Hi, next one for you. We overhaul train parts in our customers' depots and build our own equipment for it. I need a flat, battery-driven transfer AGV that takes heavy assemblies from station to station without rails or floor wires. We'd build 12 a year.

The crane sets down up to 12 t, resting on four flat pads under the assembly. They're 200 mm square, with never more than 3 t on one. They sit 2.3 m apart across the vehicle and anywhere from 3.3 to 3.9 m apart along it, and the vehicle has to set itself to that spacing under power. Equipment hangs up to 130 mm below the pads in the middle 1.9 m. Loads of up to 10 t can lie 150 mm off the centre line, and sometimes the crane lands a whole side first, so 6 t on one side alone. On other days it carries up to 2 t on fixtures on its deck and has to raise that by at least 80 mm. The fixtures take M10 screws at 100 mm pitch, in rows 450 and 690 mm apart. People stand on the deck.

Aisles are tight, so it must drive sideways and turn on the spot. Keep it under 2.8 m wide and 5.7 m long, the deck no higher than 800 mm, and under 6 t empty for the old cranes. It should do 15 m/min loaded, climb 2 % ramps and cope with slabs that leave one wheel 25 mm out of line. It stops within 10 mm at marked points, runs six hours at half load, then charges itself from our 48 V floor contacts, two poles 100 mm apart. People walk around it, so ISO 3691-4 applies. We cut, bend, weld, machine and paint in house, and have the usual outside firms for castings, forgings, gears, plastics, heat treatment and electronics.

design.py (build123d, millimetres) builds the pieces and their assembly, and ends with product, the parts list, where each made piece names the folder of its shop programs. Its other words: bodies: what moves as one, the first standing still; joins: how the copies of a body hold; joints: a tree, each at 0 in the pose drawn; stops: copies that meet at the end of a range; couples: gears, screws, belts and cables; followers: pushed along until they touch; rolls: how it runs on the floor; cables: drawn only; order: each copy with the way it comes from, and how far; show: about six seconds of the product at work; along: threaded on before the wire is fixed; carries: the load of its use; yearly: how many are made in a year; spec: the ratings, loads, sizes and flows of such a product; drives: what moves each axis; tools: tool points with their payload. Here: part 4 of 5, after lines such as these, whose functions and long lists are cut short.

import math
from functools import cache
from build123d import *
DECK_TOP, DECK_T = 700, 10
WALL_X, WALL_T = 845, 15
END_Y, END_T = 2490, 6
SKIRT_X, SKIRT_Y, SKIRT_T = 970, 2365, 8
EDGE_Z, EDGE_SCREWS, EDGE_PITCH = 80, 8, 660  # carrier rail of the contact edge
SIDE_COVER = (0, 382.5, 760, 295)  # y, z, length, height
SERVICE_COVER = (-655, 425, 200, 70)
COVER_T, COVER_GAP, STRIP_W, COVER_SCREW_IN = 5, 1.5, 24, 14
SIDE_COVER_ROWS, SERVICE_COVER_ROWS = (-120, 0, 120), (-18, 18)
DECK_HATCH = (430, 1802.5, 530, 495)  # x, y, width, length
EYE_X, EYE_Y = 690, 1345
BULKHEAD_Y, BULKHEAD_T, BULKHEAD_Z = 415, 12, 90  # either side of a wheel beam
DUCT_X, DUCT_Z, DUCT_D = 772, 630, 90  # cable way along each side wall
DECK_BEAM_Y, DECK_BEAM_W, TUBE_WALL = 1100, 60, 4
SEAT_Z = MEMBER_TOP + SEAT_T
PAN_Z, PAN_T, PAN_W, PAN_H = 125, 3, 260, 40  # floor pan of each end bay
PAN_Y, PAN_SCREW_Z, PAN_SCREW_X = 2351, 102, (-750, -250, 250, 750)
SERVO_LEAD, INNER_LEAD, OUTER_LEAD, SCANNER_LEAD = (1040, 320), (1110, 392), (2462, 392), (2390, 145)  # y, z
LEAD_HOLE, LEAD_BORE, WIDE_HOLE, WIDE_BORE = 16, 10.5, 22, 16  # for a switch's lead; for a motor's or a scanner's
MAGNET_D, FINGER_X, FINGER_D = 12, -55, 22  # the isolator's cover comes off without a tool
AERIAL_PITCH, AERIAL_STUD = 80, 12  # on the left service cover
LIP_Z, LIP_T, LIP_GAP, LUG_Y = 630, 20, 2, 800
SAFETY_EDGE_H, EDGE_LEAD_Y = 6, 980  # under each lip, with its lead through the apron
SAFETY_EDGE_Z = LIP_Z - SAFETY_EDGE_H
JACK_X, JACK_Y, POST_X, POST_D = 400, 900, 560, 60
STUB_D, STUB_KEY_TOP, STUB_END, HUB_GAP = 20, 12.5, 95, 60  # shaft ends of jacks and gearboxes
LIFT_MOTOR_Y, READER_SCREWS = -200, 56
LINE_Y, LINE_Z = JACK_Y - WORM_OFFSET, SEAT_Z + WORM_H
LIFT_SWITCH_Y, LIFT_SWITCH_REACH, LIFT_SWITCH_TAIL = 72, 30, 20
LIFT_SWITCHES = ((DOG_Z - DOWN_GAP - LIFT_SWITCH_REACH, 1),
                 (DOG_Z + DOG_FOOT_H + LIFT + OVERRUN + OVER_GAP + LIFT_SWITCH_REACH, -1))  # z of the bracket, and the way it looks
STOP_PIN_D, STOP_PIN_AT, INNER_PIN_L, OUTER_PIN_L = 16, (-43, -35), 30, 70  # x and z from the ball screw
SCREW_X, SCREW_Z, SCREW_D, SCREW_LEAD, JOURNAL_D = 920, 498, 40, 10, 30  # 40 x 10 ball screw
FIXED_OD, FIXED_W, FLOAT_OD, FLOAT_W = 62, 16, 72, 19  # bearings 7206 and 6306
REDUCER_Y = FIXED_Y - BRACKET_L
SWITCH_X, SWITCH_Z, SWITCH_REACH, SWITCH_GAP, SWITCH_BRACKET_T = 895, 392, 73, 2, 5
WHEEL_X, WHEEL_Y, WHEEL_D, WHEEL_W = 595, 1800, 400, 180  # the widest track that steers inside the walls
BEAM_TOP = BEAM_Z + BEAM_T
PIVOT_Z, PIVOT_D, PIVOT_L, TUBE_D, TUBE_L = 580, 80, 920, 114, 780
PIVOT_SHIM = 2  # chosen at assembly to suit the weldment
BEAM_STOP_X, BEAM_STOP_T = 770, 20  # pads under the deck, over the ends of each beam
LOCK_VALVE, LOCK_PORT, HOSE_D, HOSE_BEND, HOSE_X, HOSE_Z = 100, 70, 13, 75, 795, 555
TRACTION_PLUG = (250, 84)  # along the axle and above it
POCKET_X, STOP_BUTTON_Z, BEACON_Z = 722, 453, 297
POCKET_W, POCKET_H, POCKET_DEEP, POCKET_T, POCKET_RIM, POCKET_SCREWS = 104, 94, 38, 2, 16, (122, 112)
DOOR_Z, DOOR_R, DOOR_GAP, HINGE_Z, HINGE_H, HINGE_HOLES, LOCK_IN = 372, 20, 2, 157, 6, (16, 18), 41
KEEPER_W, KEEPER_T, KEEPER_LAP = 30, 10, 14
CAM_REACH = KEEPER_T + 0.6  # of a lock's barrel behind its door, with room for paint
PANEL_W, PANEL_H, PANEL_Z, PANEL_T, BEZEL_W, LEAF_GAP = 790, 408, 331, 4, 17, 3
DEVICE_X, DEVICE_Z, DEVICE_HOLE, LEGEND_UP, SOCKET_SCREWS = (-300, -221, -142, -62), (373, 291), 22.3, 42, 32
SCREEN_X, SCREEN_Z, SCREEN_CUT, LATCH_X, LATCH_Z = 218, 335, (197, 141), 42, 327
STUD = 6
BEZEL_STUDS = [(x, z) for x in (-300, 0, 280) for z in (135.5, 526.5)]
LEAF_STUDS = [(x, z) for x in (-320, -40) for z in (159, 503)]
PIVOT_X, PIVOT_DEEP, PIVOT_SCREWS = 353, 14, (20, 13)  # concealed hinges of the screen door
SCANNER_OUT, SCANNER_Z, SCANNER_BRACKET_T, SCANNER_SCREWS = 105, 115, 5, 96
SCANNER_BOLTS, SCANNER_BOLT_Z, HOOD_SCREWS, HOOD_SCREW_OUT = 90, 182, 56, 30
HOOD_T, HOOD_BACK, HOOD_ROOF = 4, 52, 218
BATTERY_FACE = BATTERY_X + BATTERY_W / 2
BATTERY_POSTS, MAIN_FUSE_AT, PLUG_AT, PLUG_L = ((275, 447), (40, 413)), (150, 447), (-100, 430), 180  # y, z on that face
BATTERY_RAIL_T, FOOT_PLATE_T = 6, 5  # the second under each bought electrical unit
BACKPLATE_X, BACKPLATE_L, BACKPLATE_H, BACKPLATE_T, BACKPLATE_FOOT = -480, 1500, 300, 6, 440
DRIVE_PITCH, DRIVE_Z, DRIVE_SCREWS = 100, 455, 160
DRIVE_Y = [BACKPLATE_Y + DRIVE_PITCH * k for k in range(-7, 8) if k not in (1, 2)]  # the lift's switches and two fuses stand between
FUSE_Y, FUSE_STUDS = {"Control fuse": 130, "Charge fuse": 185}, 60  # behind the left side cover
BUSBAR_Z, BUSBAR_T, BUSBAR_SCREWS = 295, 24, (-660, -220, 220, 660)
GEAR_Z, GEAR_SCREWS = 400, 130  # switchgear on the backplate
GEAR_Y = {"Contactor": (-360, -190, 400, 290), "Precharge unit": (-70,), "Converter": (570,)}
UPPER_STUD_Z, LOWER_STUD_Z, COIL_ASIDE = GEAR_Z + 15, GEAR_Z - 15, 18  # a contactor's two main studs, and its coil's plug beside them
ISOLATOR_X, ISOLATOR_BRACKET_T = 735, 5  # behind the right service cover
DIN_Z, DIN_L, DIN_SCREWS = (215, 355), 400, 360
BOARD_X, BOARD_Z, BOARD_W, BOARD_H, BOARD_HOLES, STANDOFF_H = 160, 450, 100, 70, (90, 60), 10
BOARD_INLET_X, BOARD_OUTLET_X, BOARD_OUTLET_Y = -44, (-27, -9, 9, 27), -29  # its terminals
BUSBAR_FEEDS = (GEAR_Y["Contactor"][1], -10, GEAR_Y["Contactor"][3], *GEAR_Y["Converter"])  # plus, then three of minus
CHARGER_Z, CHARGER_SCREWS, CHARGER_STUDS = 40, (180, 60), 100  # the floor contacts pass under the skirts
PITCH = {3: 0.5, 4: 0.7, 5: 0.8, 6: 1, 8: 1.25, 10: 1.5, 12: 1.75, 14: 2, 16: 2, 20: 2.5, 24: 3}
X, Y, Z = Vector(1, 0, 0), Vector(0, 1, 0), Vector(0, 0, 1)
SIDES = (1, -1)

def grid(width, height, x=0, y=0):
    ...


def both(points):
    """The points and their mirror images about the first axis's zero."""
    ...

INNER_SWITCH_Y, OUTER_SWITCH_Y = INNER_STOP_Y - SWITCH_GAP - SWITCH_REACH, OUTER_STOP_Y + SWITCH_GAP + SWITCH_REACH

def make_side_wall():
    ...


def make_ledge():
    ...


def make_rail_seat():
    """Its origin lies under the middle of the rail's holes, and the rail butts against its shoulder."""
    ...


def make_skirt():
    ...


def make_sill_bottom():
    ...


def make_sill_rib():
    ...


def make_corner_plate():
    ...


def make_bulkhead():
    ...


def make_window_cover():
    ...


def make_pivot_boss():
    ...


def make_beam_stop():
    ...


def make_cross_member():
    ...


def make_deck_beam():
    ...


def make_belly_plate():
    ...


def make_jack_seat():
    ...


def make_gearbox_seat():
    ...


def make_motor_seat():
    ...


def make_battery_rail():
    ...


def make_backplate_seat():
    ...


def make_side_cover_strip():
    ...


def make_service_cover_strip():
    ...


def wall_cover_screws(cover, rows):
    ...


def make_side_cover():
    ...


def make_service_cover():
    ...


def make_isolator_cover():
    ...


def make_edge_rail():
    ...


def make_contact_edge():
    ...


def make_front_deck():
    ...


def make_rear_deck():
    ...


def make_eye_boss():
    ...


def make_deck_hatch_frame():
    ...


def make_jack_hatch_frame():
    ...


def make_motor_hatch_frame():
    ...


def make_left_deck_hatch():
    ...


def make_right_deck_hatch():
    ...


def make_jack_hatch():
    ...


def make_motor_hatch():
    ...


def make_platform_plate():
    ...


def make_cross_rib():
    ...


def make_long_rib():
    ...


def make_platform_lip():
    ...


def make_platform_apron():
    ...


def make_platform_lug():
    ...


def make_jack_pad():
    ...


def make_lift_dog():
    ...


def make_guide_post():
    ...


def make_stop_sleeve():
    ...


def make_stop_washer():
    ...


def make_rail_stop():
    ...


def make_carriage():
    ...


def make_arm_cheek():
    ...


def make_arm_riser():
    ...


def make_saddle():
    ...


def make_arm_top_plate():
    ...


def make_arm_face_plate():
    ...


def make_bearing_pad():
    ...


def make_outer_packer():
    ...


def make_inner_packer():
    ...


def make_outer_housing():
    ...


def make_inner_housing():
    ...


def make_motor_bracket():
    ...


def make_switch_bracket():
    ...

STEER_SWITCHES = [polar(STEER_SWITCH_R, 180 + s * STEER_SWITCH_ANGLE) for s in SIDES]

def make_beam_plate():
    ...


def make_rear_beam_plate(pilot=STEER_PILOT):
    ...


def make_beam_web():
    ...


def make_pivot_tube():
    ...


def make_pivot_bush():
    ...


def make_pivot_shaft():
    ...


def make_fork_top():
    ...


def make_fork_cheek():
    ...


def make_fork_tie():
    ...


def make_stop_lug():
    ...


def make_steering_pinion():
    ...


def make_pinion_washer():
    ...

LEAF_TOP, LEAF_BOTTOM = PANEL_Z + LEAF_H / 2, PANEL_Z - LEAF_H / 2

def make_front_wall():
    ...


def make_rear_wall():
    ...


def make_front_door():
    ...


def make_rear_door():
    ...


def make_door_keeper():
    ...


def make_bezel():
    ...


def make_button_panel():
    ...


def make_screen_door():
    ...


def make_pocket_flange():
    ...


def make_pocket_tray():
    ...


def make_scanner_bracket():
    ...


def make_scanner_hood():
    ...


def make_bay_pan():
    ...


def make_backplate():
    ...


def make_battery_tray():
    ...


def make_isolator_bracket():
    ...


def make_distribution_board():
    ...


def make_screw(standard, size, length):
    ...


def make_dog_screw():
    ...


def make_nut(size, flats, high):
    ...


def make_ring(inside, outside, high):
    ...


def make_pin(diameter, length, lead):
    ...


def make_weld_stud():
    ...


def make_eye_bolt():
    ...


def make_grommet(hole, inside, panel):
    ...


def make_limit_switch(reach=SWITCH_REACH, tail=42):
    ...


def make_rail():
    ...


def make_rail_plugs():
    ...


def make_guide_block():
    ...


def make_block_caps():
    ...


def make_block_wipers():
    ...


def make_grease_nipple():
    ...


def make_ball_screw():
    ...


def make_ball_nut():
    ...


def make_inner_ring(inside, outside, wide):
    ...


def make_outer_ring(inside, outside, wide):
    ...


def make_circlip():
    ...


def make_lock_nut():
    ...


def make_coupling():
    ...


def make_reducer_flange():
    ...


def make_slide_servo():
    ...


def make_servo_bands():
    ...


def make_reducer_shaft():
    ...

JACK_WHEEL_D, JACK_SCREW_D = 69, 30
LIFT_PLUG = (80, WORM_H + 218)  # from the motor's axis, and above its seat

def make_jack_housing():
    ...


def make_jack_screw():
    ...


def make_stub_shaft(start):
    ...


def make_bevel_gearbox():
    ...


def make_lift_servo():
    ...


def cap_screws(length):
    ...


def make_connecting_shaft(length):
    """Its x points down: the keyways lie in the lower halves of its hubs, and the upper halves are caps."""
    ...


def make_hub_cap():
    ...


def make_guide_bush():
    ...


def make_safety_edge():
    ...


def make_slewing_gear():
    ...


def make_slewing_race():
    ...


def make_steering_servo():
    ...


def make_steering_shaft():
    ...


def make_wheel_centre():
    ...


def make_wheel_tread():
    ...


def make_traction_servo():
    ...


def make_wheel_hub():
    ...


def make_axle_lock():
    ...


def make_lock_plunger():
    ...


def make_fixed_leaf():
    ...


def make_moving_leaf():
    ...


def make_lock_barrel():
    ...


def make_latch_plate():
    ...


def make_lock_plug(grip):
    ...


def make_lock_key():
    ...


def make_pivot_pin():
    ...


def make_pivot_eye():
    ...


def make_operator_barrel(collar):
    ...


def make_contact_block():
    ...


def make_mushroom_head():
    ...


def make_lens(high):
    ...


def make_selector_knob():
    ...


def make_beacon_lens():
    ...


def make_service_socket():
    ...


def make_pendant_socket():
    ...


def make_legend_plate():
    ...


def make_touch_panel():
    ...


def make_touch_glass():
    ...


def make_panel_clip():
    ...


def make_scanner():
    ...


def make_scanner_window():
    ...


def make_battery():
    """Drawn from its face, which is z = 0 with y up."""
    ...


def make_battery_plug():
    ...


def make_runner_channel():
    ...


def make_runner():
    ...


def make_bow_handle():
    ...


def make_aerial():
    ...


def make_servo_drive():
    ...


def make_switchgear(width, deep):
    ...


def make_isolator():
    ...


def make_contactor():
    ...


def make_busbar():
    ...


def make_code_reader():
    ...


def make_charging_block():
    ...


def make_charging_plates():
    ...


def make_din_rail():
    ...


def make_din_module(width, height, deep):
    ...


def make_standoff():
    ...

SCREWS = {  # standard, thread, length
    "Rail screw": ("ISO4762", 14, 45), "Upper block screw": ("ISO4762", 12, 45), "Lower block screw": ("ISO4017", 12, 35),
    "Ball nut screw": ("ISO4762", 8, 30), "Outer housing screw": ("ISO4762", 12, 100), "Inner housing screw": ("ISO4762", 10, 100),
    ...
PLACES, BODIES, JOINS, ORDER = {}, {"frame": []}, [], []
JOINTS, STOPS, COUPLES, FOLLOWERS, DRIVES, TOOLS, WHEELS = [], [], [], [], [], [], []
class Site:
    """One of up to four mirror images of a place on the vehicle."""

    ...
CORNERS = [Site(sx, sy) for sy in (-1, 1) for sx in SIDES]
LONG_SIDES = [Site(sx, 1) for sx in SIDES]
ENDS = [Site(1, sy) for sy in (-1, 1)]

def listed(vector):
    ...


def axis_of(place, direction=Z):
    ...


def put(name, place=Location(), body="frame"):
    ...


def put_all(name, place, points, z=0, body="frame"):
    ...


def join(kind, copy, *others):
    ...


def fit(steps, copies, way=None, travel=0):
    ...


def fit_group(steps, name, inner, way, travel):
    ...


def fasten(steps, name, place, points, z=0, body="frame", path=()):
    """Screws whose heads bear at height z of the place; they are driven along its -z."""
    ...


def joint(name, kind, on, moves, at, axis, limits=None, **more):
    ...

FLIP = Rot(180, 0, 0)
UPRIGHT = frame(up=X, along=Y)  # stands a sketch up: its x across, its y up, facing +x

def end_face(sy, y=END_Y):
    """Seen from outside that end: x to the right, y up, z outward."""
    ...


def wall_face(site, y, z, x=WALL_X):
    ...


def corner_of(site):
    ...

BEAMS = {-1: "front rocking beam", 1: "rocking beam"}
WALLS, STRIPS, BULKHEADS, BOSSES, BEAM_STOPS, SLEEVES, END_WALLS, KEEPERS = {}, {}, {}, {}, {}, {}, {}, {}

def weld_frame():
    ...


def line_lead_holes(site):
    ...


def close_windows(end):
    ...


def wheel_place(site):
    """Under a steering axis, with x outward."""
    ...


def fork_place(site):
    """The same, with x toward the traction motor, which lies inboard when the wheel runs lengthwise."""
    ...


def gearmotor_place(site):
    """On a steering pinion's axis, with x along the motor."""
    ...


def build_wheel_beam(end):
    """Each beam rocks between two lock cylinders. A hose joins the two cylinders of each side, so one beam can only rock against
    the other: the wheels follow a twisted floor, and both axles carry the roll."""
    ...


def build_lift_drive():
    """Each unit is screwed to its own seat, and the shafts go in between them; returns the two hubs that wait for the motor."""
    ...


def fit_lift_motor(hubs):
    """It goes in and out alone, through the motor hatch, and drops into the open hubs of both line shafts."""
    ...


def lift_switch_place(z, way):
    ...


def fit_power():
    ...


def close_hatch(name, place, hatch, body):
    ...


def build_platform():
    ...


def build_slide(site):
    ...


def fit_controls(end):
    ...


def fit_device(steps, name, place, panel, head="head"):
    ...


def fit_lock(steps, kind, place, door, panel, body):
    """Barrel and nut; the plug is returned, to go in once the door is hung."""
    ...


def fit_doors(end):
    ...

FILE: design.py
def fit_panel():
    face, out = end_face(-1), -Y
    front = face * Pos(0, 0, PANEL_T)
    bezel, leaf, door = [], [], []
    for steps, name, place, studs in ((bezel, "Bezel", face * Pos(0, PANEL_Z), BEZEL_STUDS), (leaf, "Button panel", face, LEAF_STUDS)):
        plate = fit(steps, put(name, place))
        join("weld", plate, *fit(steps, put_all("Weld stud", face, studs), -out, 20))
    keeper = put("Panel keeper", face * Pos(LATCH_X - LOCK_IN + KEEPER_LAP - KEEPER_W / 2, LATCH_Z))
    fit(leaf, join("weld", keeper, plate), -out, 20)
    legends = put_all("Legend plate", front, [(x, z + LEGEND_UP) for x in DEVICE_X for z in DEVICE_Z])
    join("glue", plate, *fit(leaf, legends, out, 10))
    for z, row in zip(DEVICE_Z, PANEL_ROWS):
        for x, (name, head) in zip(DEVICE_X, row):
            place = front * Pos(x, z)
            if head:
                fit_device(leaf, name, place, PANEL_T, head)
                continue
            fit(leaf, put(name, place), out, 30)
            if name == "Pendant socket":
                fasten(leaf, "Socket screw", place, grid(SOCKET_SCREWS, SOCKET_SCREWS), 3)
            else:
                fit(leaf, put("Socket nut", place * Pos(0, 0, -PANEL_T) * FLIP), -out, 30)
    fit_group(ORDER, "bezel", bezel, out, 30)
    fit_group(ORDER, "button panel", leaf, out, 70)
    fit(ORDER, [put("Panel nut", face * Pos(x, z, -END_T) * FLIP) for x, z in BEZEL_STUDS + LEAF_STUDS], -out, 70)

    body = "screen door"
    plate = fit(door, put("Screen door", face, body))
    pivots = [face * Pos(PIVOT_X, LEAF_TOP), face * Pos(PIVOT_X, LEAF_BOTTOM) * Rot(0, 0, 180)]
    join("weld", plate, *fit(door, [put("Pivot eye", place, body) for place in pivots], -out, 30))
    screen = front * Pos(SCREEN_X, SCREEN_Z)
    panel, glass = fit(door, [put("Touch panel", screen, body), put("Touch glass", screen, body)], out, 50)
    join("glue", glass, panel)
    fit(door, join("clamp", put("Touch panel clip", screen, body), panel), -out, 50)
    plug = fit_lock(door, "Latch", front * Pos(LATCH_X, LATCH_Z) * Rot(0, 0, 180), body, PANEL_T, "screen door latch")
    fit_group(ORDER, body, door, out, 60)
    for place in pivots:
        fit(ORDER, put("Pivot pin", place), axis_of(place, Y), 20)
        fasten(ORDER, "Pivot pin screw", place * Rot(0, 180, 0), both([(PIVOT_SCREWS[0] / 2, PIVOT_SCREWS[1])]), END_T + 16)
    fit(ORDER, plug, -out, 40)
    joint(body, "hinge", "frame", body, (pivots[0] * Pos(0, 0, -PIVOT_DEEP)).position, Z, (0, SCREEN_OPEN), after={"screen door latch": 90})
    STOPS.append({"joint": body, "at": 0, "between": [plate, keeper]})


def close_bay(end):
    steps, pan = [], Site(end.sy, end.sy).at((0, PAN_Y, PAN_Z), -Z)
    fit(steps, put("Bay pan", pan))
    if end.sy > 0:
        block = Pos(0, PAN_Y, PAN_Z - PAN_T)
        # the plates come fixed in their block
        join("press", *fit(steps, [put("Charging block", block), put("Charging plates", block)], -Z, 60))
        fasten(steps, "Charger screw", block, grid(*CHARGER_SCREWS), PAN_T)
    fit_group(ORDER, "rear pan" if end.sy > 0 else "front pan", steps, -Z, 120)
    fasten(ORDER, "Pan screw", end.at((0, PAN_Y - PAN_W / 2 + PAN_T, PAN_SCREW_Z), Y), [(x, 0) for x in PAN_SCREW_X])


def fit_scanner(site):
    corner = corner_of(site)
    out = axis_of(corner, X)
    fit(ORDER, put("Scanner bracket", corner), out, 30)
    fasten(ORDER, "Scanner bracket screw", corner * UPRIGHT, both([(SCANNER_BOLTS / 2, SCANNER_BOLT_Z)]), SCANNER_BRACKET_T)
    lead = corner * UPRIGHT * Pos(0, SCANNER_LEAD[1])
    fit(ORDER, put("Corner grommet", lead * Pos(0, 0, (SCANNER_BRACKET_T - SKIRT_T) / 2)), out, 30)
    fit(ORDER, put("Scanner hood", corner), out, 140)
    fit(ORDER, put("Hood grommet", lead * Pos(0, 0, HOOD_BACK)), out, 30)
    fasten(ORDER, "Scanner screw", corner, [(HOOD_SCREW_OUT, s * HOOD_SCREWS / 2) for s in SIDES], SCANNER_Z + HOOD_T)
    place = corner * Pos(SCANNER_OUT, 0, SCANNER_Z)
    fit(ORDER, [put("Scanner", place), put("Scanner window", place)], out, 100)
    fasten(ORDER, "Scanner screw", place, [(0, s * SCANNER_SCREWS / 2) for s in SIDES], FOOT_PLATE_T)


def fit_covers():
    for site in LONG_SIDES:
        steps, out, place, small = [], site.v(X), wall_face(site, *SIDE_COVER[:2]), wall_face(site, *SERVICE_COVER[:2])
        fit(ORDER, put("Side cover", place), out, 20)
        fasten(ORDER, "Cover screw", place, wall_cover_screws(SIDE_COVER, SIDE_COVER_ROWS))
        if site.sx > 0:
            points = [(s * (SERVICE_COVER[2] - STRIP_W) / 2, 0) for s in SIDES]
            magnets = fit(ORDER, put_all("Cover magnet", small, points, -WALL_T), out, 20)
            for magnet, strip in zip(magnets, STRIPS[site.sx, "Service cover strip"]):
                join("glue", magnet, strip)
            join("magnet", fit(ORDER, put("Isolator cover", small), out, 20), *magnets)
        else:
            points = both([(AERIAL_PITCH / 2, 0)])
            fit(steps, put("Service cover", small))
            fit(steps, put_all("Aerial", small, points), out, 20)
            fit(steps, put_all("Aerial nut", small * FLIP, points, COVER_T), -out, 20)
            fit_group(ORDER, "service cover", steps, out, 30)
            fasten(ORDER, "Cover screw", small, wall_cover_screws(SERVICE_COVER, SERVICE_COVER_ROWS))
        place = wall_face(site, 0, EDGE_Z, SKIRT_X)
        rail = fit(ORDER, put("Edge rail", place), site.v(X), 20)
        fasten(ORDER, "Edge rail screw", place, [(EDGE_PITCH * (k - (EDGE_SCREWS - 1) / 2), 0) for k in range(EDGE_SCREWS)], 2)
        fit(ORDER, join("glue", put("Contact edge", place), rail), Y, 2 * SKIRT_Y + 10)  # drawn in from the rear, and glued at both ends
    for name, s in (("Left deck hatch", 1), ("Right deck hatch", -1)):
        close_hatch(name, Site(-1, -1).at((0, 0, DECK_TOP)) * Pos(s * DECK_HATCH[0], DECK_HATCH[1]), DECK_HATCH, "frame")
    eyes = [put("Eye bolt", Pos(site.v((EYE_X, EYE_Y, DECK_TOP))) * Rot(0, 0, angle)) for site, angle in zip(CORNERS, EYE_ANGLES)]
    fit(ORDER, eyes, Z, 40)


DOOR_OPEN, SCREEN_OPEN = 120, 95
EYE_ANGLES = (124, 142, 0, 25)
CROSS_SHAFT_L = JACK_X - 2 * HUB_GAP
LINE_SHAFTS = {"Front line shaft": LINE_Y + LIFT_MOTOR_Y - 2 * HUB_GAP, "Rear line shaft": LINE_Y - LIFT_MOTOR_Y - 2 * HUB_GAP}
PANEL_ROWS = ((("Service socket", None), ("Selector", "knob"), ("Run lamp", "lens"), ("Fault lamp", "lens")),
              (("Selector", "knob"), ("Start button", "cap"), ("Pendant socket", None), ("Panel stop button", "head")))
MODULE_SIZES = {"PLC": (110, 100, 75), "Safety controller": (68, 100, 115), "Terminal strip": (90, 64, 48), "AGV controller": (180, 110, 70),
                "Ethernet switch": (50, 110, 90), "Safety IO": (90, 100, 110), "Radio receiver": (110, 110, 55), "Sounder": (70, 90, 60),
                "Output module": (45, 100, 110)}
MODULE_ROWS = {-1: ((("PLC", -118), ("Safety controller", -25), ("Output module", 40), ("Terminal strip", 115)),
                    (("AGV controller", -70), ("Ethernet switch", 80))),
               1: ((("Safety IO", -50), ("Output module", 40), ("Terminal strip", 115)), (("Radio receiver", -70), ("Sounder", 80)))}
BOARD_FEEDS = {-1: ("PLC", "Safety controller", "Terminal strip", "AGV controller"), 1: ("Safety IO", "Terminal strip", "Radio receiver", "Output module")}

weld_frame()
for corner in CORNERS:
    line_lead_holes(corner)
for end in ENDS:
    build_wheel_beam(end)
    close_windows(end)
motor_hubs = build_lift_drive()
fit_power()
build_platform()
fit_lift_motor(motor_hubs)
for corner in CORNERS:
    build_slide(corner)
    fit_scanner(corner)
for end in ENDS:
    fit_controls(end)
    fit_doors(end)
fit_panel()
for end in ENDS:
    close_bay(end)
fit_covers()


# ---------------------------------------------------------------- harness
CABLES = []
DRIVE_FACE, GEAR_FACE = BACKPLATE_X - 46, BACKPLATE_X + BACKPLATE_T
BAY_Y = 2370  # the end bays' cables run in this plane, between the controllers and the end wall
POWER, RED = "#e07a10 rubber", "#b3201a rubber"
LANES = {"traction": (-20, -16), "steering": (-22, 8), "upper": (18, 14), "lower": (20, -10), "top": (0, 30), "bottom": (3, -30),
         "middle": (0, 0), "switch": (-3, 15), "scanner": (2, -15), "aerial": (-17, 26), "edge": (14, 29), "key": (32, 3)}


def cable(d, *corners, finish="black rubber", bend=None):
    """A cable through its corners, each a point on the frame or (body, point); it bends at 3.3 diameters, or at the radius given."""
    corners = [(c[0], Vector(c[1])) if isinstance(c, tuple) and isinstance(c[0], str) else ("frame", Vector(c)) for c in corners]
    ways = [(b - a).normalized() for (_, a), (_, b) in zip(corners, corners[1:])]
    through = [(*corners[0], ways[0])]
    for (body, point), before, after in zip(corners[1:], ways, ways[1:]):
        lead = (bend or 3.3 * d) * math.tan(math.radians(before.get_angle(after)) / 2)
        through += [(body, point - before * lead, before), (body, point + after * lead, after)] if lead > 1 else [(body, point, before)]
    through.append((*corners[-1], ways[-1]))
    CABLES.append({"d": d, "finish": finish, "through": [[body, listed(point), listed(way)] for body, point, way in through]})


def on(body, place, *points):
    return [(body, (place * Pos(point)).position) for point in points]


def duct(site, lane, y0, y1, inboard=0):
    across, up = LANES[lane]
    return [site.v((DUCT_X + across - inboard, y, DUCT_Z + up)) for y in (y0, y1)]


def trunk(site, lane):
    """From the middle of the vehicle, round the lock cylinder of a wheel beam, into an end bay."""
    inner, outer = WHEEL_Y - BULKHEAD_Y, WHEEL_Y + BULKHEAD_Y
    return (*duct(site, lane, inner - 90, inner + 60), *duct(site, lane, WHEEL_Y - 120, WHEEL_Y + 150, 90), *duct(site, lane, outer - 60, outer + 80),
            site.v((DUCT_X + LANES[lane][0] - 120, BAY_Y, DUCT_Z - 70)))


def to_module(sy, name, slot):
    """Out of the bay's cable plane into one of the terminals on a module's face."""
    z, x = next((z, x) for z, row in zip(DIN_Z, MODULE_ROWS[sy]) for module, x in row if module == name)
    width, _, deep = MODULE_SIZES[name]
    x, z, back = x + (slot % 4 - 1.5) * width / 4.5, z + (slot // 4 - 1) * 12, WHEEL_Y + BULKHEAD_Y + BULKHEAD_T / 2
    return on("frame", end_face(sy, back), (x, z, BAY_Y - back), (x, z, deep))


def to_drive(site, number, z):
    """Along its own lane beside the backplate, and into the face of a drive; the drives count from that end."""
    x, y = -632 - 22 * number, DRIVE_Y[number if site.sy < 0 else -1 - number]
    entry = 1150 + 22 * number if site.sx > 0 else 1100 if number < 4 else 960
    start = [site.v((660, entry, z))] if site.sx > 0 else []
    return *start, (x, site.sy * entry, z), (x, y, z), (DRIVE_FACE, y, z)


def wire_corner(site):
    left, unit, beam, fork = site.sx < 0, wheel_place(site), BEAMS[site.sy], f"{site.name} fork"
    inner, outer, (plug, plug_top) = WHEEL_Y - BULKHEAD_Y, WHEEL_Y + BULKHEAD_Y, TRACTION_PLUG
    safety = "Safety IO" if site.sy > 0 else "Safety controller"
    # it lies free from the fork to the duct, so a metre of slack loop takes the steering: about 100 degrees a metre
    loop = [(beam, site.v((WHEEL_X + x, WHEEL_Y + y, 655))) for x, y in ((0, 0), (0, 130), (-190, 130), (-190, -130), (20, -130))]
    cable(18, *on(fork, fork_place(site), (plug, 0, WHEEL_D / 2 + plug_top), (plug, 0, 345), (0, 0, 470)), *loop,
          *duct(site, "traction", inner + 90, inner - 70), *to_drive(site, left, 420), finish=POWER)
    lead = on(beam, gearmotor_place(site), (285, 0, 113), (75 if site.sy > 0 else 190, 0, 121)) + [(beam, site.v((520, WHEEL_Y - 200, 630)))]
    cable(16, *lead, *duct(site, "steering", inner + 70, inner - 50), *to_drive(site, 2 + left, 420), finish=POWER)
    for k, (x, y) in enumerate(STEER_SWITCHES):
        points = [(x, y, BEAM_TOP + 42), (x, y, 592), *([(x - 16, y + 60, 592), (x - 16, 240, 592)] if y < 0 else [])]
        cable(5, *[(beam, site.v((WHEEL_X + u, WHEEL_Y + v, z))) for u, v, z in points], *duct(site, ("traction", "steering")[k], outer - 50, outer + 60),
              site.v((700, BAY_Y, 590 + 10 * k)), *to_module(site.sy, "Terminal strip", 2 * left + k))
    cable(6, site.v((BEAM_STOP_X, WHEEL_Y + LOCK_VALVE, DUCT_Z)), *trunk(site, "middle")[-3:], *to_module(site.sy, "Output module", left))
    y, z = SERVO_LEAD
    cable(15, *map(site.v, ((SCREW_X, REDUCER_Y - 180, SCREW_Z - 54), (SCREW_X, REDUCER_Y - 180, 350), (895, y, z), (775, y, z))),
          *to_drive(site, 4 + left, 420))
    y, z = INNER_LEAD
    cable(5, *map(site.v, ((SWITCH_X, INNER_SWITCH_Y - 42, z), (SWITCH_X, y, z), (800, y, z))), *to_drive(site, 4 + left, 460))
    y, z = OUTER_LEAD
    cable(5, *map(site.v, ((SWITCH_X, OUTER_SWITCH_Y + 42, z), (SWITCH_X, y, z), (805, y, z), (805, BAY_Y, z))),
          *trunk(site, "switch")[::-1], *to_drive(site, 4 + left, 480))
    front, y = Site(site.sx, -1), SCANNER_LEAD[0]
    along = (*trunk(site, "scanner")[::-1], site.v((775, 1150, 550)), front.v((775, 1150, 550)), *trunk(front, "scanner")) if site.sy > 0 else ()
    for z, onward in ((SCANNER_LEAD[1] - 3.5, to_module(site.sy, safety, left)),
                      (SCANNER_LEAD[1] + 3.5, (*along, *to_module(-1, "Ethernet switch", 7 + 2 * site.sy + left)))):
        cable(6, *on("frame", corner_of(site), (SCANNER_OUT - 30, 0, z), (-43, 0, z)), site.v((780, y, z)), *onward)
    for z, name, slot in ((STOP_BUTTON_Z, safety, 2 + left), (BEACON_Z, "Output module", 2 + left)):
        cable(6, site.v((POCKET_X, END_Y - POCKET_DEEP - 45, z)), site.v((POCKET_X, BAY_Y, z)), *to_module(site.sy, name, slot))


def lay_hose(side):
    """Between the two axle locks of one side: hydraulic hose DN 6, 400 bar, clipped to the wall under the platform's ribs."""
    inner = WHEEL_Y - BULKHEAD_Y
    half = [(BEAM_STOP_X, WHEEL_Y - LOCK_PORT, DUCT_Z), (DUCT_X, inner - 80, DUCT_Z), (HOSE_X, DECK_BEAM_Y + 40, HOSE_Z)]
    cable(HOSE_D, *map(Site(side, 1).v, half), *map(Site(side, -1).v, half[::-1]), bend=HOSE_BEND)


def wire_battery():
    """The main fuse sits on the battery, and every lead leaves it by the plug."""
    x, (plus, minus), fuse, plug = BATTERY_FACE + 19, BATTERY_POSTS, MAIN_FUSE_AT[0], PLUG_AT[0]
    first, feed, end = GEAR_Y["Contactor"][0], BUSBAR_FEEDS[1], PLUG_AT[0] - PLUG_L / 2
    switch_x, switch_y, switch_z = ISOLATOR_X + 28, SERVICE_COVER[0], SERVICE_COVER[1] - 45
    cable(16, (x, plus[0] - 15, plus[1]), (x, fuse + GEAR_SCREWS / 2 - 12, plus[1]), finish=RED)
    cable(16, (x, fuse - GEAR_SCREWS / 2 + 12, plus[1]), (x, plug + PLUG_L / 2, plus[1]), finish=RED)
    cable(16, (x, minus[0] - 15, minus[1]), (x, plug + PLUG_L / 2, minus[1]))
    cable(16, (x, end, plus[1]), (x, -440, plus[1]), (switch_x, -490, 290), (switch_x, switch_y + 28, 290), (switch_x, switch_y + 28, switch_z), finish=RED)
    cable(16, (switch_x, switch_y - 28, switch_z), (switch_x, switch_y - 28, 305), (560, switch_y - 28, 305), (250, -600, 470),
          (-250, first, 490), (-320, first, UPPER_STUD_Z), (GEAR_FACE + 80, first, UPPER_STUD_Z), finish=RED)
    cable(16, (x, end, minus[1]), (x, -400, minus[1]), (700, -450, 420), (-150, -450, 420), (-300, feed, BUSBAR_Z), (BACKPLATE_X, feed, BUSBAR_Z))
    last = (DRIVE_FACE + 20, DRIVE_Y[-1] + 24)  # the battery's management system ends the CAN line
    cable(5, (x, end, PLUG_AT[1]), (x, -420, PLUG_AT[1]), (200, -420, 540), (-120, -420, 565), (-120, last[1], 565), (*last, 565), (*last, DRIVE_Z + DRIVE_SCREWS / 2 - 10))

def wire_power():
    (first, second, charge, charge_minus), (precharge,), (converter,) = GEAR_Y.values()
    (control, fuse), (fuse_in, fuse_out) = FUSE_Y.values(), (DRIVE_Z - FUSE_STUDS / 2, DRIVE_Z + FUSE_STUDS / 2)
    top, middle, poles = GEAR_Z + GEAR_SCREWS / 2 - 12, GEAR_FACE + 20, GEAR_FACE + 80
    cable(16, *[(x, y, LOWER_STUD_Z) for x, y in ((poles, first), (-330, first), (-330, second), (poles, second))], finish=RED)
    for d, y, z, colour in ((16, second, UPPER_STUD_Z, RED), (14, charge_minus, LOWER_STUD_Z, "black rubber")):
        cable(d, (poles, y, z), (-330, y, z), (-330, y, BUSBAR_Z), (BACKPLATE_X, y, BUSBAR_Z), finish=colour, bend=3.1 * d)
    for z in (UPPER_STUD_Z, LOWER_STUD_Z):
        cable(5, (GEAR_FACE + 40, precharge - 20, z), (-360, precharge - 20, z), (-360, second, z), (poles, second, z), finish=RED)
    cable(5, (GEAR_FACE + 40, precharge, 380), (-265, precharge, 380), (-265, -300, 465), (-265, -1200, 465), *trunk(Site(-1, -1), "bottom"),
          *to_module(-1, "Terminal strip", 9))
    cable(14, (poles, first, UPPER_STUD_Z), (-280, first, UPPER_STUD_Z), (-280, fuse, fuse_in), (BACKPLATE_X, fuse, fuse_in), finish=RED)
    cable(14, (BACKPLATE_X, fuse, fuse_out), (-300, fuse, fuse_out), (-300, charge, LOWER_STUD_Z), (poles, charge, LOWER_STUD_Z), finish=RED)
    cable(9, (BACKPLATE_X - 14, fuse - 25, fuse_in), (BACKPLATE_X - 14, control + 20, fuse_in), finish=RED)
    cable(7, (BACKPLATE_X, control, fuse_out), (-350, control, fuse_out), (-350, 300, 510), (middle, converter, 510), (middle, converter, top), finish=RED)
    cable(7, (GEAR_FACE + 34, converter, 2 * GEAR_Z - top), (GEAR_FACE + 34, converter, BUSBAR_Z), (BACKPLATE_X, converter, BUSBAR_Z))
    coils = ((poles, charge_minus), (-360, charge_minus), (-360, charge), (poles, charge))  # both close together
    cable(5, *[(x, y + COIL_ASIDE, GEAR_Z) for x, y in coils])
    for s, lane, y, colour in ((1, "upper", charge, RED), (-1, "lower", charge_minus, "black rubber")):
        stud = (s * CHARGER_STUDS / 2, PAN_Y)
        cable(14, (poles, y, UPPER_STUD_Z), (-175 - 25 * s, y, UPPER_STUD_Z), (25 - 25 * s, 1150, 470), *trunk(Site(1, 1), lane),
              (stud[0] + 200, BAY_Y + 15, 330), (*stud, 230), (*stud, PAN_Z - PAN_T + 24), finish=colour)
    for y in DRIVE_Y:
        for s, colour in ((1, RED), (-1, "black rubber")):
            cable(7, (BACKPLATE_X - 14, y + 25 * s, BUSBAR_Z + 22), (BACKPLATE_X - 14, y + 25 * s, DRIVE_Z - DRIVE_SCREWS / 2 + 10), finish=colour)
    for y0, y1 in zip(DRIVE_Y, DRIVE_Y[1:]):
        z = DRIVE_Z + DRIVE_SCREWS / 2 - 10
        cable(5, (DRIVE_FACE + 20, y0 + 24, z), (DRIVE_FACE + 20, y0 + 24, z + 25), (DRIVE_FACE + 20, y1 - 24, z + 25), (DRIVE_FACE + 20, y1 - 24, z))
    lift = DRIVE_Y[6]
    plug = (-LIFT_PLUG[0], LIFT_MOTOR_Y, SEAT_Z + LIFT_PLUG[1])
    cable(16, plug, (-150, *plug[1:]), (-300, lift, 565), (-600, lift, 565), (-600, lift, 440), (DRIVE_FACE, lift, 440), finish=POWER)
    for (z, way), level in zip(LIFT_SWITCHES, (400, 500)):
        tail = lift_switch_place(z, way) * Pos(-LIFT_SWITCH_TAIL, 0, SWITCH_X - WALL_X)
        cable(5, *on("frame", tail, (0, 0, 0), (-25, 0, 0), (-25, 0, 40)), (-570, LIFT_SWITCH_Y, level), (-570, lift + 24, level), (DRIVE_FACE, lift + 24, level))
    for end in ENDS:
        board = end_face(end.sy, WHEEL_Y + BULKHEAD_Y + BULKHEAD_T / 2) * Pos(BOARD_X, BOARD_Z, STANDOFF_H + 6)
        cable(8, (GEAR_FACE + 50, converter + 50 * end.sy, 420), (-230, converter + 50 * end.sy, 440), (-230, end.sy * 1200, 520),
              *trunk(Site(-1, end.sy), "upper"), *on("frame", board, (-110, 0, 130), (-85, 0, 0), (BOARD_INLET_X - 4, 0, 0)))
        for x, name in zip(BOARD_OUTLET_X, BOARD_FEEDS[end.sy]):
            cable(5, *on("frame", board, (x, BOARD_OUTLET_Y - 4, 0), (x, -65, 0), (x, -75, 135)), *to_module(end.sy, name, 8))
    cable(5, *to_module(-1, "AGV controller", 9)[::-1], *to_module(-1, "Ethernet switch", 8))
    cable(5, *to_module(-1, "Terminal strip", 4)[::-1], *to_module(-1, "Output module", 8))

    front = Site(1, -1)
    cable(6, (DRIVE_FACE + 20, DRIVE_Y[0] - 47.5, 500), (DRIVE_FACE + 20, -815, 500), (-680, -835, 520), (-680, -1200, 520),
          *trunk(Site(-1, -1), "lower"), *to_module(-1, "PLC", 9))
    for k, (y, lane) in enumerate(((first, "upper"), (second, "lower"), (charge, "top"))):  # the contactors' coils
        cable(5, (poles, y + COIL_ASIDE, GEAR_Z), (-190 + 15 * k, y + COIL_ASIDE, GEAR_Z + 40), (-190 + 15 * k, -1200, 500), *trunk(front, lane),
              *to_module(-1, "Safety controller", 4 + k))
    cable(6, (-36, 0, 210), (-130, 0, 210), (-130, 0, 480), (-130, -1200, 480), *trunk(front, "bottom"), *to_module(-1, "Ethernet switch", 0))
    cable(8, *to_module(1, "Safety IO", 4)[::-1], *trunk(Site(-1, 1), "lower")[::-1], (-790, 1150, 520), (-790, -1150, 520),
          *trunk(Site(-1, -1), "top"), *to_module(-1, "Safety controller", 7))
    for site in LONG_SIDES:
        y, z = -EDGE_LEAD_Y, SAFETY_EDGE_Z + SAFETY_EDGE_H / 2  # its lead hangs in a loop that takes the stroke
        cable(4, *[("platform", site.v((x, y, high))) for x, high in ((WALL_X - LIP_T, z), (745, z), (745, 570))],
              *map(site.v, ((745, y, 440), (745, y - 110, 440), (745, y - 110, 570), (795, -1200, 595))), *trunk(Site(site.sx, -1), "edge"),
              *to_module(-1, "Safety controller", 11 + (site.sx < 0)))
        near, aside, z = Site(site.sx, -1), 4.7, SCANNER_LEAD[1]  # the contact edge's lead goes in beside the scanner's
        cable(4, *[near.v((SKIRT_X + 8, SKIRT_Y + ahead, high)) for ahead, high in ((0, EDGE_Z), (18, EDGE_Z), (18, z))],
              *on("frame", corner_of(near), *[(x, aside * site.sx, z) for x in (25, -45)]), near.v((780, SCANNER_LEAD[0] - aside, z)),
              *to_module(-1, "Safety controller", 14 + (site.sx < 0)))
    for end, goal in zip(ENDS, (("Ethernet switch", 7), ("Radio receiver", 0))):
        y, z = SERVICE_COVER[0] + end.sy * AERIAL_PITCH / 2, SERVICE_COVER[1]
        cable(5, (16 - WALL_X, y, z), (-805, y, z), (-805, end.sy * 1200, 560), *trunk(Site(-1, end.sy), "aerial"), *to_module(end.sy, *goal))
    for sy, start, goal, slot in ((1, "Radio receiver", "Safety IO", 5), (1, "Sounder", "Output module", 4), (1, "Terminal strip", "Safety IO", 7),
                                  (1, "Output module", "Safety IO", 6), (-1, "Output module", "Safety controller", 13),
                                  (-1, "Terminal strip", "PLC", 10), (-1, "Safety controller", "PLC", 11), (-1, "PLC", "Ethernet switch", 1),
                                  (-1, "AGV controller", "Ethernet switch", 2)):
        cable(5, *to_module(sy, start, 7 if start == "PLC" else 10)[::-1], *to_module(sy, goal, slot))


def wire_panel():
    face, slots = end_face(-1), iter(range(7))
    for z, row in zip(DEVICE_Z, PANEL_ROWS):
        for x, (name, head) in zip(DEVICE_X, row):
            start = on("frame", face, (x, z, -45 if head else PANEL_T - 22), (x, z, BAY_Y - END_Y + 30))
            if name == "Selector" and z == DEVICE_Z[0]:  # the power switch
                y = GEAR_Y["Converter"][0]
                cable(5, *start, *trunk(Site(-1, -1), "key")[::-1], (-215, -1200, 540), (-215, y, 540), (-330, y, 380), (GEAR_FACE + 50, y, 380))
                continue
            goal = {"Service socket": ("Ethernet switch", 3), "Panel stop button": ("Safety controller", 9)}.get(name) or ("PLC", next(slots))
            cable(5, *start, *to_module(-1, *goal))
    cable(6, *on("screen door", face, (300, SCREEN_Z, PANEL_T - 39), (300, SCREEN_Z, -70)), *on("frame", face, (330, 560, -90)),
          *to_module(-1, "Ethernet switch", 4))


for corner in CORNERS:
    wire_corner(corner)
for side in SIDES:
    lay_hose(side)
wire_battery()
wire_power()
wire_panel()


def copies(name, piece):
    return [place * piece for place in PLACES[name]]


def screws(name):
    return copies(name, make_screw(*SCREWS[name]))


if __name__ == "__main__":
    assembly = Compound(children=[
        *copies("Side wall", make_side_wall()),  # Side wall
        *copies("Side cover strip", make_side_cover_strip()),  # Side cover strip
        *copies("Service cover strip", make_service_cover_strip()),  # Service cover strip
        *copies("Bearing pad", make_bearing_pad()),  # Bearing pad
        *copies("Ledge", make_ledge()),  # Ledge
        *copies("Rail seat", make_rail_seat()),  # Rail seat
        *copies("Sill rib", make_sill_rib()),  # Sill rib
        *copies("Sill bottom", make_sill_bottom()),  # Sill bottom
        *copies("Skirt", make_skirt()),  # Skirt
        *copies("Corner plate", make_corner_plate()),  # Corner plate
        *copies("Isolator bracket", make_isolator_bracket()),  # Isolator bracket
        *copies("Bulkhead", make_bulkhead()),  # Bulkhead
        *copies("Pivot boss", make_pivot_boss()),  # Pivot boss
        *copies("Cross member", make_cross_member()),  # Cross member
        *copies("Deck beam", make_deck_beam()),  # Deck beam
        *copies("Jack seat", make_jack_seat()),  # Jack seat
        *copies("Gearbox seat", make_gearbox_seat()),  # Gearbox seat
        *copies("Battery rail", make_battery_rail()),  # Battery rail
        *copies("Backplate seat", make_backplate_seat()),  # Backplate seat
        *copies("Beam stop", make_beam_stop()),  # Beam stop
        *copies("Motor seat", make_motor_seat()),  # Motor seat
        *copies("Belly plate", make_belly_plate()),  # Belly plate
        *copies("Front wall", make_front_wall()),  # Front wall
        *copies("Door keeper", make_door_keeper()),  # Door keeper
        *copies("Front deck", make_front_deck()),  # Front deck
        *copies("Eye boss", make_eye_boss()),  # Eye boss
        *copies("Deck hatch frame", make_deck_hatch_frame()),  # Deck hatch frame
        *copies("Rear wall", make_rear_wall()),  # Rear wall
        *copies("Rear deck", make_rear_deck()),  # Rear deck
        *copies("Wall grommet", make_grommet(LEAD_HOLE, LEAD_BORE, WALL_T)),  # Wall grommet
        *copies("Wide wall grommet", make_grommet(WIDE_HOLE, WIDE_BORE, WALL_T)),  # Wide wall grommet
        *copies("Window cover", make_window_cover()),  # Window cover
        *copies("Beam plate", make_beam_plate()),  # Beam plate
        *copies("Rear beam plate", make_rear_beam_plate()),  # Rear beam plate
        *copies("Beam web", make_beam_web()),  # Beam web
        *copies("Pivot tube", make_pivot_tube()),  # Pivot tube
        *copies("Pivot bush", make_pivot_bush()),  # Pivot bush
        *copies("Grease nipple", make_grease_nipple()),  # Grease nipple
        *copies("Fork top", make_fork_top()),  # Fork top
        *copies("Fork cheek", make_fork_cheek()),  # Fork cheek
        *copies("Fork tie", make_fork_tie()),  # Fork tie
        *copies("Stop lug", make_stop_lug()),  # Stop lug
        *copies("Slewing gear", make_slewing_gear()),  # Slewing gear
        *copies("Slewing race", make_slewing_race()),  # Slewing race
        *copies("Wheel tread", make_wheel_tread()),  # Wheel tread
        *copies("Wheel centre", make_wheel_centre()),  # Wheel centre
        *copies("Traction servo", make_traction_servo()),  # Traction servo
        *copies("Wheel hub", make_wheel_hub()),  # Wheel hub
        *copies("Steering servo", make_steering_servo()),  # Steering servo
        *copies("Steering shaft", make_steering_shaft()),  # Steering shaft
        *copies("Steering pinion", make_steering_pinion()),  # Steering pinion
        *copies("Pinion washer", make_pinion_washer()),  # Pinion washer
        *copies("Limit switch", make_limit_switch()),  # Limit switch
        *copies("Pivot shim", make_ring(PIVOT_D + 0.1, 100, PIVOT_SHIM)),  # Pivot shim
        *copies("Pivot shaft", make_pivot_shaft()),  # Pivot shaft
        *copies("Stop washer", make_stop_washer()),  # Stop washer
        *copies("Axle lock", make_axle_lock()),  # Axle lock
        *copies("Axle lock plunger", make_lock_plunger()),  # Axle lock plunger
        *copies("Lift servo", make_lift_servo()),  # Lift servo
        *copies("Lift servo shaft", make_stub_shaft(-STUB_END)),  # Lift servo shaft
        *copies("Front line shaft", make_connecting_shaft(LINE_SHAFTS["Front line shaft"])),  # Front line shaft
        *copies("Front bevel input shaft", make_stub_shaft(STUB_D / 2 + 0.5)),  # Front bevel input shaft
        *copies("Front bevel output shaft", make_stub_shaft(-STUB_END)),  # Front bevel output shaft
        *copies("Front bevel gearbox", make_bevel_gearbox()),  # Front bevel gearbox
        *copies("Cross shaft", make_connecting_shaft(CROSS_SHAFT_L)),  # Cross shaft
        *copies("Jack screw", make_jack_screw()),  # Jack screw
        *copies("Jack wheel", make_ring(JACK_SCREW_D + 0.1, JACK_WHEEL_D, 30)),  # Jack wheel
        *copies("Jack worm", make_stub_shaft(-STUB_END)),  # Jack worm
        *copies("Jack housing", make_jack_housing()),  # Jack housing
        *copies("Rear line shaft", make_connecting_shaft(LINE_SHAFTS["Rear line shaft"])),  # Rear line shaft
        *copies("Rear bevel input shaft", make_stub_shaft(STUB_D / 2 + 0.5)),  # Rear bevel input shaft
        *copies("Rear bevel output shaft", make_stub_shaft(-STUB_END)),  # Rear bevel output shaft
        *copies("Rear bevel gearbox", make_bevel_gearbox()),  # Rear bevel gearbox
        *copies("Front line shaft cap", make_hub_cap()),  # Front line shaft cap
        *copies("Rear line shaft cap", make_hub_cap()),  # Rear line shaft cap
        *copies("Cross shaft cap", make_hub_cap()),  # Cross shaft cap
        *copies("Code reader", make_code_reader()),  # Code reader
        *copies("Guide bush", make_guide_bush()),  # Guide bush
        *copies("Guide post", make_guide_post()),  # Guide post
        *copies("Stop sleeve", make_stop_sleeve()),  # Stop sleeve
        *copies("Safety edge", make_safety_edge()),  # Safety edge
        *copies("Backplate", make_backplate()),  # Backplate
        *copies("Control fuse", make_switchgear(40, 36)),  # Control fuse
        *copies("Charge fuse", make_switchgear(50, 48)),  # Charge fuse
        *copies("Main fuse", make_switchgear(50, 36)),  # Main fuse
        *copies("Contactor", make_contactor()),  # Contactor
        *copies("Precharge unit", make_switchgear(80, 40)),  # Precharge unit
        *copies("Converter", make_switchgear(190, 50)),  # Converter
        *copies("Servo drive", make_servo_drive()),  # Servo drive
        *copies("Busbar", make_busbar()),  # Busbar
        *copies("Lift switch", make_limit_switch(LIFT_SWITCH_REACH, LIFT_SWITCH_TAIL)),  # Lift switch
        *copies("Battery", make_battery()),  # Battery
        *copies("Battery plug", make_battery_plug()),  # Battery plug
        *copies("Battery tray", make_battery_tray()),  # Battery tray
        *copies("Battery runner", make_runner()),  # Battery runner
        *copies("Battery runner channel", make_runner_channel()),  # Battery runner channel
        *copies("Bow handle", make_bow_handle()),  # Bow handle
        *copies("Isolator", make_isolator()),  # Isolator
        *copies("Platform plate", make_platform_plate()),  # Platform plate
        *copies("Jack hatch frame", make_jack_hatch_frame()),  # Jack hatch frame
        *copies("Motor hatch frame", make_motor_hatch_frame()),  # Motor hatch frame
        *copies("Platform lip", make_platform_lip()),  # Platform lip
        *copies("Platform apron", make_platform_apron()),  # Platform apron
        *copies("Cross rib", make_cross_rib()),  # Cross rib
        *copies("Long rib", make_long_rib()),  # Long rib
        *copies("Jack pad", make_jack_pad()),  # Jack pad
        *copies("Lift dog", make_lift_dog()),  # Lift dog
        *copies("Platform lug", make_platform_lug()),  # Platform lug
        *copies("Jack hatch", make_jack_hatch()),  # Jack hatch
        *copies("Motor hatch", make_motor_hatch()),  # Motor hatch
        *copies("Carriage", make_carriage()),  # Carriage
        *copies("Rail", make_rail()),  # Rail
        *copies("Rail plugs", make_rail_plugs()),  # Rail plugs
        *copies("Rail stop", make_rail_stop()),  # Rail stop
        *copies("Stop dog screw", make_dog_screw()),  # Stop dog screw, thread lock
        *copies("Block wipers", make_block_wipers()),  # Block wipers
        *copies("Guide block", make_guide_block()),  # Guide block
        *copies("Block caps", make_block_caps()),  # Block caps
        *copies("Ball screw", make_ball_screw()),  # Ball screw
        *copies("Ball nut", make_ball_nut()),  # Ball nut
        *copies("Inner packer", make_inner_packer()),  # Inner packer
        *copies("Inner housing", make_inner_housing()),  # Inner housing
        *copies("Thrust bearing outer ring", make_outer_ring(JOURNAL_D, FIXED_OD, FIXED_W)),  # Thrust bearing outer ring
        *copies("Thrust bearing inner ring", make_inner_ring(JOURNAL_D, FIXED_OD, FIXED_W)),  # Thrust bearing inner ring
        *copies("Lock nut", make_lock_nut()),  # Lock nut
        *copies("Motor bracket", make_motor_bracket()),  # Motor bracket
        *copies("Coupling", make_coupling()),  # Coupling
        *copies("Slide servo", make_slide_servo()),  # Slide servo
        *copies("Reducer shaft", make_reducer_shaft()),  # Reducer shaft
        *copies("Reducer flange", make_reducer_flange()),  # Reducer flange
        *copies("Servo bands", make_servo_bands()),  # Servo bands
        *copies("Outer packer", make_outer_packer()),  # Outer packer
        *copies("Outer housing", make_outer_housing()),  # Outer housing
        *copies("Inner stop pin", make_pin(STOP_PIN_D, INNER_PIN_L, 1.6)),  # Inner stop pin
        *copies("Outer stop pin", make_pin(STOP_PIN_D, OUTER_PIN_L, 1.6)),  # Outer stop pin
        *copies("Support bearing outer ring", make_outer_ring(JOURNAL_D, FLOAT_OD, FLOAT_W)),  # Support bearing outer ring
        *copies("Support bearing inner ring", make_inner_ring(JOURNAL_D, FLOAT_OD, FLOAT_W)),  # Support bearing inner ring
        *copies("Circlip", make_circlip()),  # Circlip
        *copies("Switch bracket", make_switch_bracket()),  # Switch bracket
        *copies("Arm face plate", make_arm_face_plate()),  # Arm face plate
        *copies("Arm top plate", make_arm_top_plate()),  # Arm top plate
        *copies("Arm cheek", make_arm_cheek()),  # Arm cheek
        *copies("Arm riser", make_arm_riser()),  # Arm riser
        *copies("Saddle", make_saddle()),  # Saddle
        *copies("Scanner bracket", make_scanner_bracket()),  # Scanner bracket
        *copies("Corner grommet", make_grommet(WIDE_HOLE, WIDE_BORE, SKIRT_T + SCANNER_BRACKET_T)),  # Corner grommet
        *copies("Scanner hood", make_scanner_hood()),  # Scanner hood
        *copies("Hood grommet", make_grommet(WIDE_HOLE, WIDE_BORE, HOOD_T)),  # Hood grommet
        *copies("Scanner", make_scanner()),  # Scanner
        *copies("Scanner window", make_scanner_window()),  # Scanner window
        *copies("DIN rail", make_din_rail()),  # DIN rail
        *copies("PLC", make_din_module(*MODULE_SIZES["PLC"])),  # PLC
        *copies("Safety controller", make_din_module(*MODULE_SIZES["Safety controller"])),  # Safety controller
        *copies("Terminal strip", make_din_module(*MODULE_SIZES["Terminal strip"])),  # Terminal strip
        *copies("AGV controller", make_din_module(*MODULE_SIZES["AGV controller"])),  # AGV controller
        *copies("Ethernet switch", make_din_module(*MODULE_SIZES["Ethernet switch"])),  # Ethernet switch
        *copies("Standoff", make_standoff()),  # Standoff
        *copies("Distribution board", make_distribution_board()),  # Distribution board
        *copies("Grommet", make_grommet(DUCT_D, DUCT_D - 12, BULKHEAD_T)),  # Grommet
        *copies("Front door", make_front_door()),  # Front door
        *copies("Hinge fixed leaf", make_fixed_leaf()),  # Hinge fixed leaf
        *copies("Hinge moving leaf", make_moving_leaf()),  # Hinge moving leaf
        *copies("Cam lock barrel", make_lock_barrel()),  # Cam lock barrel
        *copies("Cam lock nut", make_nut(19, 22, 3)),  # Cam lock nut
        *copies("Cam lock plug", make_lock_plug(END_T + CAM_REACH)),  # Cam lock plug
        *copies("Cam lock key", make_lock_key()),  # Cam lock key
        *copies("Pocket flange", make_pocket_flange()),  # Pocket flange
        *copies("Pocket tray", make_pocket_tray()),  # Pocket tray
        *copies("Beacon barrel", make_operator_barrel(56)),  # Beacon barrel
        *copies("Beacon lens", make_beacon_lens()),  # Beacon lens
        *copies("Beacon contact block", make_contact_block()),  # Beacon contact block
        *copies("Stop button barrel", make_operator_barrel(30)),  # Stop button barrel
        *copies("Stop button head", make_mushroom_head()),  # Stop button head
        *copies("Stop button contact block", make_contact_block()),  # Stop button contact block
        *copies("Safety IO", make_din_module(*MODULE_SIZES["Safety IO"])),  # Safety IO
        *copies("Output module", make_din_module(*MODULE_SIZES["Output module"])),  # Output module
        *copies("Radio receiver", make_din_module(*MODULE_SIZES["Radio receiver"])),  # Radio receiver
        *copies("Sounder", make_din_module(*MODULE_SIZES["Sounder"])),  # Sounder
        *copies("Rear door", make_rear_door()),  # Rear door
        *copies("Bezel", make_bezel()),  # Bezel
        *copies("Weld stud", make_weld_stud()),  # Weld stud
        *copies("Button panel", make_button_panel()),  # Button panel
        *copies("Panel keeper", make_door_keeper()),  # Panel keeper
        *copies("Legend plate", make_legend_plate()),  # Legend plate
        *copies("Service socket", make_service_socket()),  # Service socket
        *copies("Socket nut", make_nut(22, 27, 4)),  # Socket nut
        *copies("Selector barrel", make_operator_barrel(30)),  # Selector barrel
        *copies("Selector knob", make_selector_knob()),  # Selector knob
        *copies("Selector contact block", make_contact_block()),  # Selector contact block
        *copies("Run lamp barrel", make_operator_barrel(30)),  # Run lamp barrel
        *copies("Run lamp lens", make_lens(12)),  # Run lamp lens
        *copies("Run lamp contact block", make_contact_block()),  # Run lamp contact block
        *copies("Fault lamp barrel", make_operator_barrel(30)),  # Fault lamp barrel
        *copies("Fault lamp lens", make_lens(12)),  # Fault lamp lens
        *copies("Fault lamp contact block", make_contact_block()),  # Fault lamp contact block
        *copies("Start button barrel", make_operator_barrel(30)),  # Start button barrel
        *copies("Start button cap", make_lens(5)),  # Start button cap
        *copies("Start button contact block", make_contact_block()),  # Start button contact block
        *copies("Pendant socket", make_pendant_socket()),  # Pendant socket
        *copies("Panel stop button barrel", make_operator_barrel(34)),  # Panel stop button barrel
        *copies("Panel stop button head", make_mushroom_head()),  # Panel stop button head
        *copies("Panel stop button contact block", make_contact_block()),  # Panel stop button contact block
        *copies("Panel nut", make_nut(STUD, 10, 5.2)),  # Panel nut
        *copies("Screen door", make_screen_door()),  # Screen door
        *copies("Pivot eye", make_pivot_eye()),  # Pivot eye
        *copies("Touch panel", make_touch_panel()),  # Touch panel
        *copies("Touch glass", make_touch_glass()),  # Touch glass
        *copies("Touch panel clip", make_panel_clip()),  # Touch panel clip
        *copies("Latch barrel", make_latch_plate()),  # Latch barrel
        *copies("Latch nut", make_nut(19, 22, 3)),  # Latch nut
        *copies("Latch plug", make_lock_plug(PANEL_T + CAM_REACH)),  # Latch plug
        *copies("Pivot pin", make_pivot_pin()),  # Pivot pin
        *copies("Bay pan", make_bay_pan()),  # Bay pan
        *copies("Charging block", make_charging_block()),  # Charging block
        *copies("Charging plates", make_charging_plates()),  # Charging plates
        *copies("Side cover", make_side_cover()),  # Side cover
        *copies("Service cover", make_service_cover()),  # Service cover
        *copies("Aerial", make_aerial()),  # Aerial
        *copies("Aerial nut", make_nut(AERIAL_STUD, 17, 4)),  # Aerial nut
        *copies("Isolator cover", make_isolator_cover()),  # Isolator cover
        *copies("Cover magnet", make_pin(MAGNET_D, WALL_T - COVER_T, 0.2)),  # Cover magnet
        *copies("Edge rail", make_edge_rail()),  # Edge rail
        *copies("Contact edge", make_contact_edge()),  # Contact edge
        *copies("Left deck hatch", make_left_deck_hatch()),  # Left deck hatch
        *copies("Right deck hatch", make_right_deck_hatch()),  # Right deck hatch
        *copies("Eye bolt", make_eye_bolt()),  # Eye bolt
        *screws("Rail screw"),  # Rail screw
        *screws("Upper block screw"),  # Upper block screw
        *screws("Lower block screw"),  # Lower block screw
        *screws("Ball nut screw"),  # Ball nut screw
        *screws("Outer housing screw"),  # Outer housing screw
        *screws("Inner housing screw"),  # Inner housing screw
        *screws("Reducer screw"),  # Reducer screw
        *screws("Arm bolt"),  # Arm bolt
        *screws("Bracket screw"),  # Bracket screw, thread lock
        *screws("Hub screw"),  # Hub screw
        *screws("Wheel screw"),  # Wheel screw, thread lock
        *screws("Coupling set screw"),  # Coupling set screw, thread lock
        *screws("Pinion screw"),  # Pinion screw, thread lock
        *screws("Pivot set screw"),  # Pivot set screw, thread lock
        *screws("Slewing ring screw"),  # Slewing ring screw
        *screws("Wheel drive screw"),  # Wheel drive screw
        *screws("Gearmotor screw"),  # Gearmotor screw
        *screws("Axle lock screw"),  # Axle lock screw
        *screws("Jack foot screw"),  # Jack foot screw
        *screws("Lift screw"),  # Lift screw
        *screws("Gearbox screw"),  # Gearbox screw
        *screws("Post screw"),  # Post screw, thread lock
        *screws("Hatch screw"),  # Hatch screw
        *screws("Cover screw"),  # Cover screw
        *screws("Hinge screw"),  # Hinge screw
        *screws("Edge rail screw"),  # Edge rail screw, thread lock
        *screws("Pocket screw"),  # Pocket screw, thread lock
        *screws("Socket screw"),  # Socket screw
        *screws("Pivot pin screw"),  # Pivot pin screw
        *screws("Scanner bracket screw"),  # Scanner bracket screw, thread lock
        *screws("Scanner screw"),  # Scanner screw, thread lock
        *screws("Pan screw"),  # Pan screw, thread lock
        *screws("Battery screw"),  # Battery screw, thread lock
        *screws("Drive screw"),  # Drive screw, thread lock
        *screws("Busbar screw"),  # Busbar screw
        *screws("Reader screw"),  # Reader screw
        *screws("DIN rail screw"),  # DIN rail screw, thread lock
        *screws("Board screw"),  # Board screw, thread lock
        *screws("Charger screw"),  # Charger screw
        *screws("Runner screw"),  # Runner screw, thread lock
        *screws("Tray screw"),  # Tray screw, thread lock
        *screws("Window screw"),  # Window screw, thread lock
        *screws("Pad screw"),  # Pad screw
        *screws("Saddle screw"),  # Saddle screw
    ])


# ---------------------------------------------------------------- the product
ORANGE, GREY, BLUE, BLACK = "#e2330c paint", "#d5d9da paint", "#0b45c8 paint", "#16171a paint"
S355, S235 = "structural steel S355", "mild steel S235"


def made(material, finish, *names):
    return {name: {"folder": name.lower().replace(" ", "_").replace("-", "_"), "material": material, "finish": finish} for name in names}


def unit(description, parts):
    """The parts of one bought unit: name -> finish, material, grams and threads."""
    return {name: {"bought": description, "finish": finish, "material": material, "grams": grams, **({"threads": threads} if threads else {})}
            for name, (finish, material, grams, *threads) in parts.items()}


def thread(size, start, end, pitch=None, male=False):
    return {"male": male, "d": size, "pitch": pitch or PITCH[size], "from": listed(start), "to": listed(end)}


def threads(size, points, z0, z1):
    return [thread(size, (x, y, z0), (x, y, z1)) for x, y in points]


def cross_threads(size, heights, r0, r1):
    return [thread(size, (r1, 0, z), (r0, 0, z)) for z in heights]


def operator(description, name, head, collar, colour):
    return unit(description, {f"{name} barrel": (collar, "zinc", 30, thread(22, (0, 0, 0), (0, 0, -14), 1.5, True)),
                              f"{name} {head}": (colour, "PC", 15),
                              f"{name} contact block": ("grey plastic", "PA6", 32, thread(22, (0, 0, 0), (0, 0, -14), 1.5))})


def connecting_shaft(name, length):
    taps = [thread(6, (0, y, z), (14, y, z)) for y, z in cap_screws(length)]
    return unit(f"connecting shaft with two flexible split hubs, {length:.0f} long, bores 20 with keyways, 60 N m",
                {name: ("aluminium", "aluminium", round(560 + 1.1 * length), *taps), f"{name} cap": ("aluminium", "aluminium", 70)})


def bevel_gearbox(which, hand):
    return unit(f"spiral bevel gearbox 1:1, size 110, 78 N m, crown wheel on the {hand}", {
        f"{which} bevel gearbox": ("#39414a paint", "cast iron", 7500), f"{which} bevel input shaft": ("steel", "steel", 215),
        f"{which} bevel output shaft": ("steel", "steel", 475)})


PLATED = ("Hinge screw", "Pocket screw", "Socket screw", "Scanner screw", "Drive screw", "Busbar screw", "DIN rail screw", "Board screw",
          "Runner screw", "Tray screw", "Window screw")
PAINTED = ("Hatch screw", "Cover screw", "Edge rail screw", "Pad screw", "Saddle screw")
STOP_BUTTON = "modular emergency stop button for a 22 mm hole, mushroom 40, turn to release, two NC contacts, 24 V 3 A"
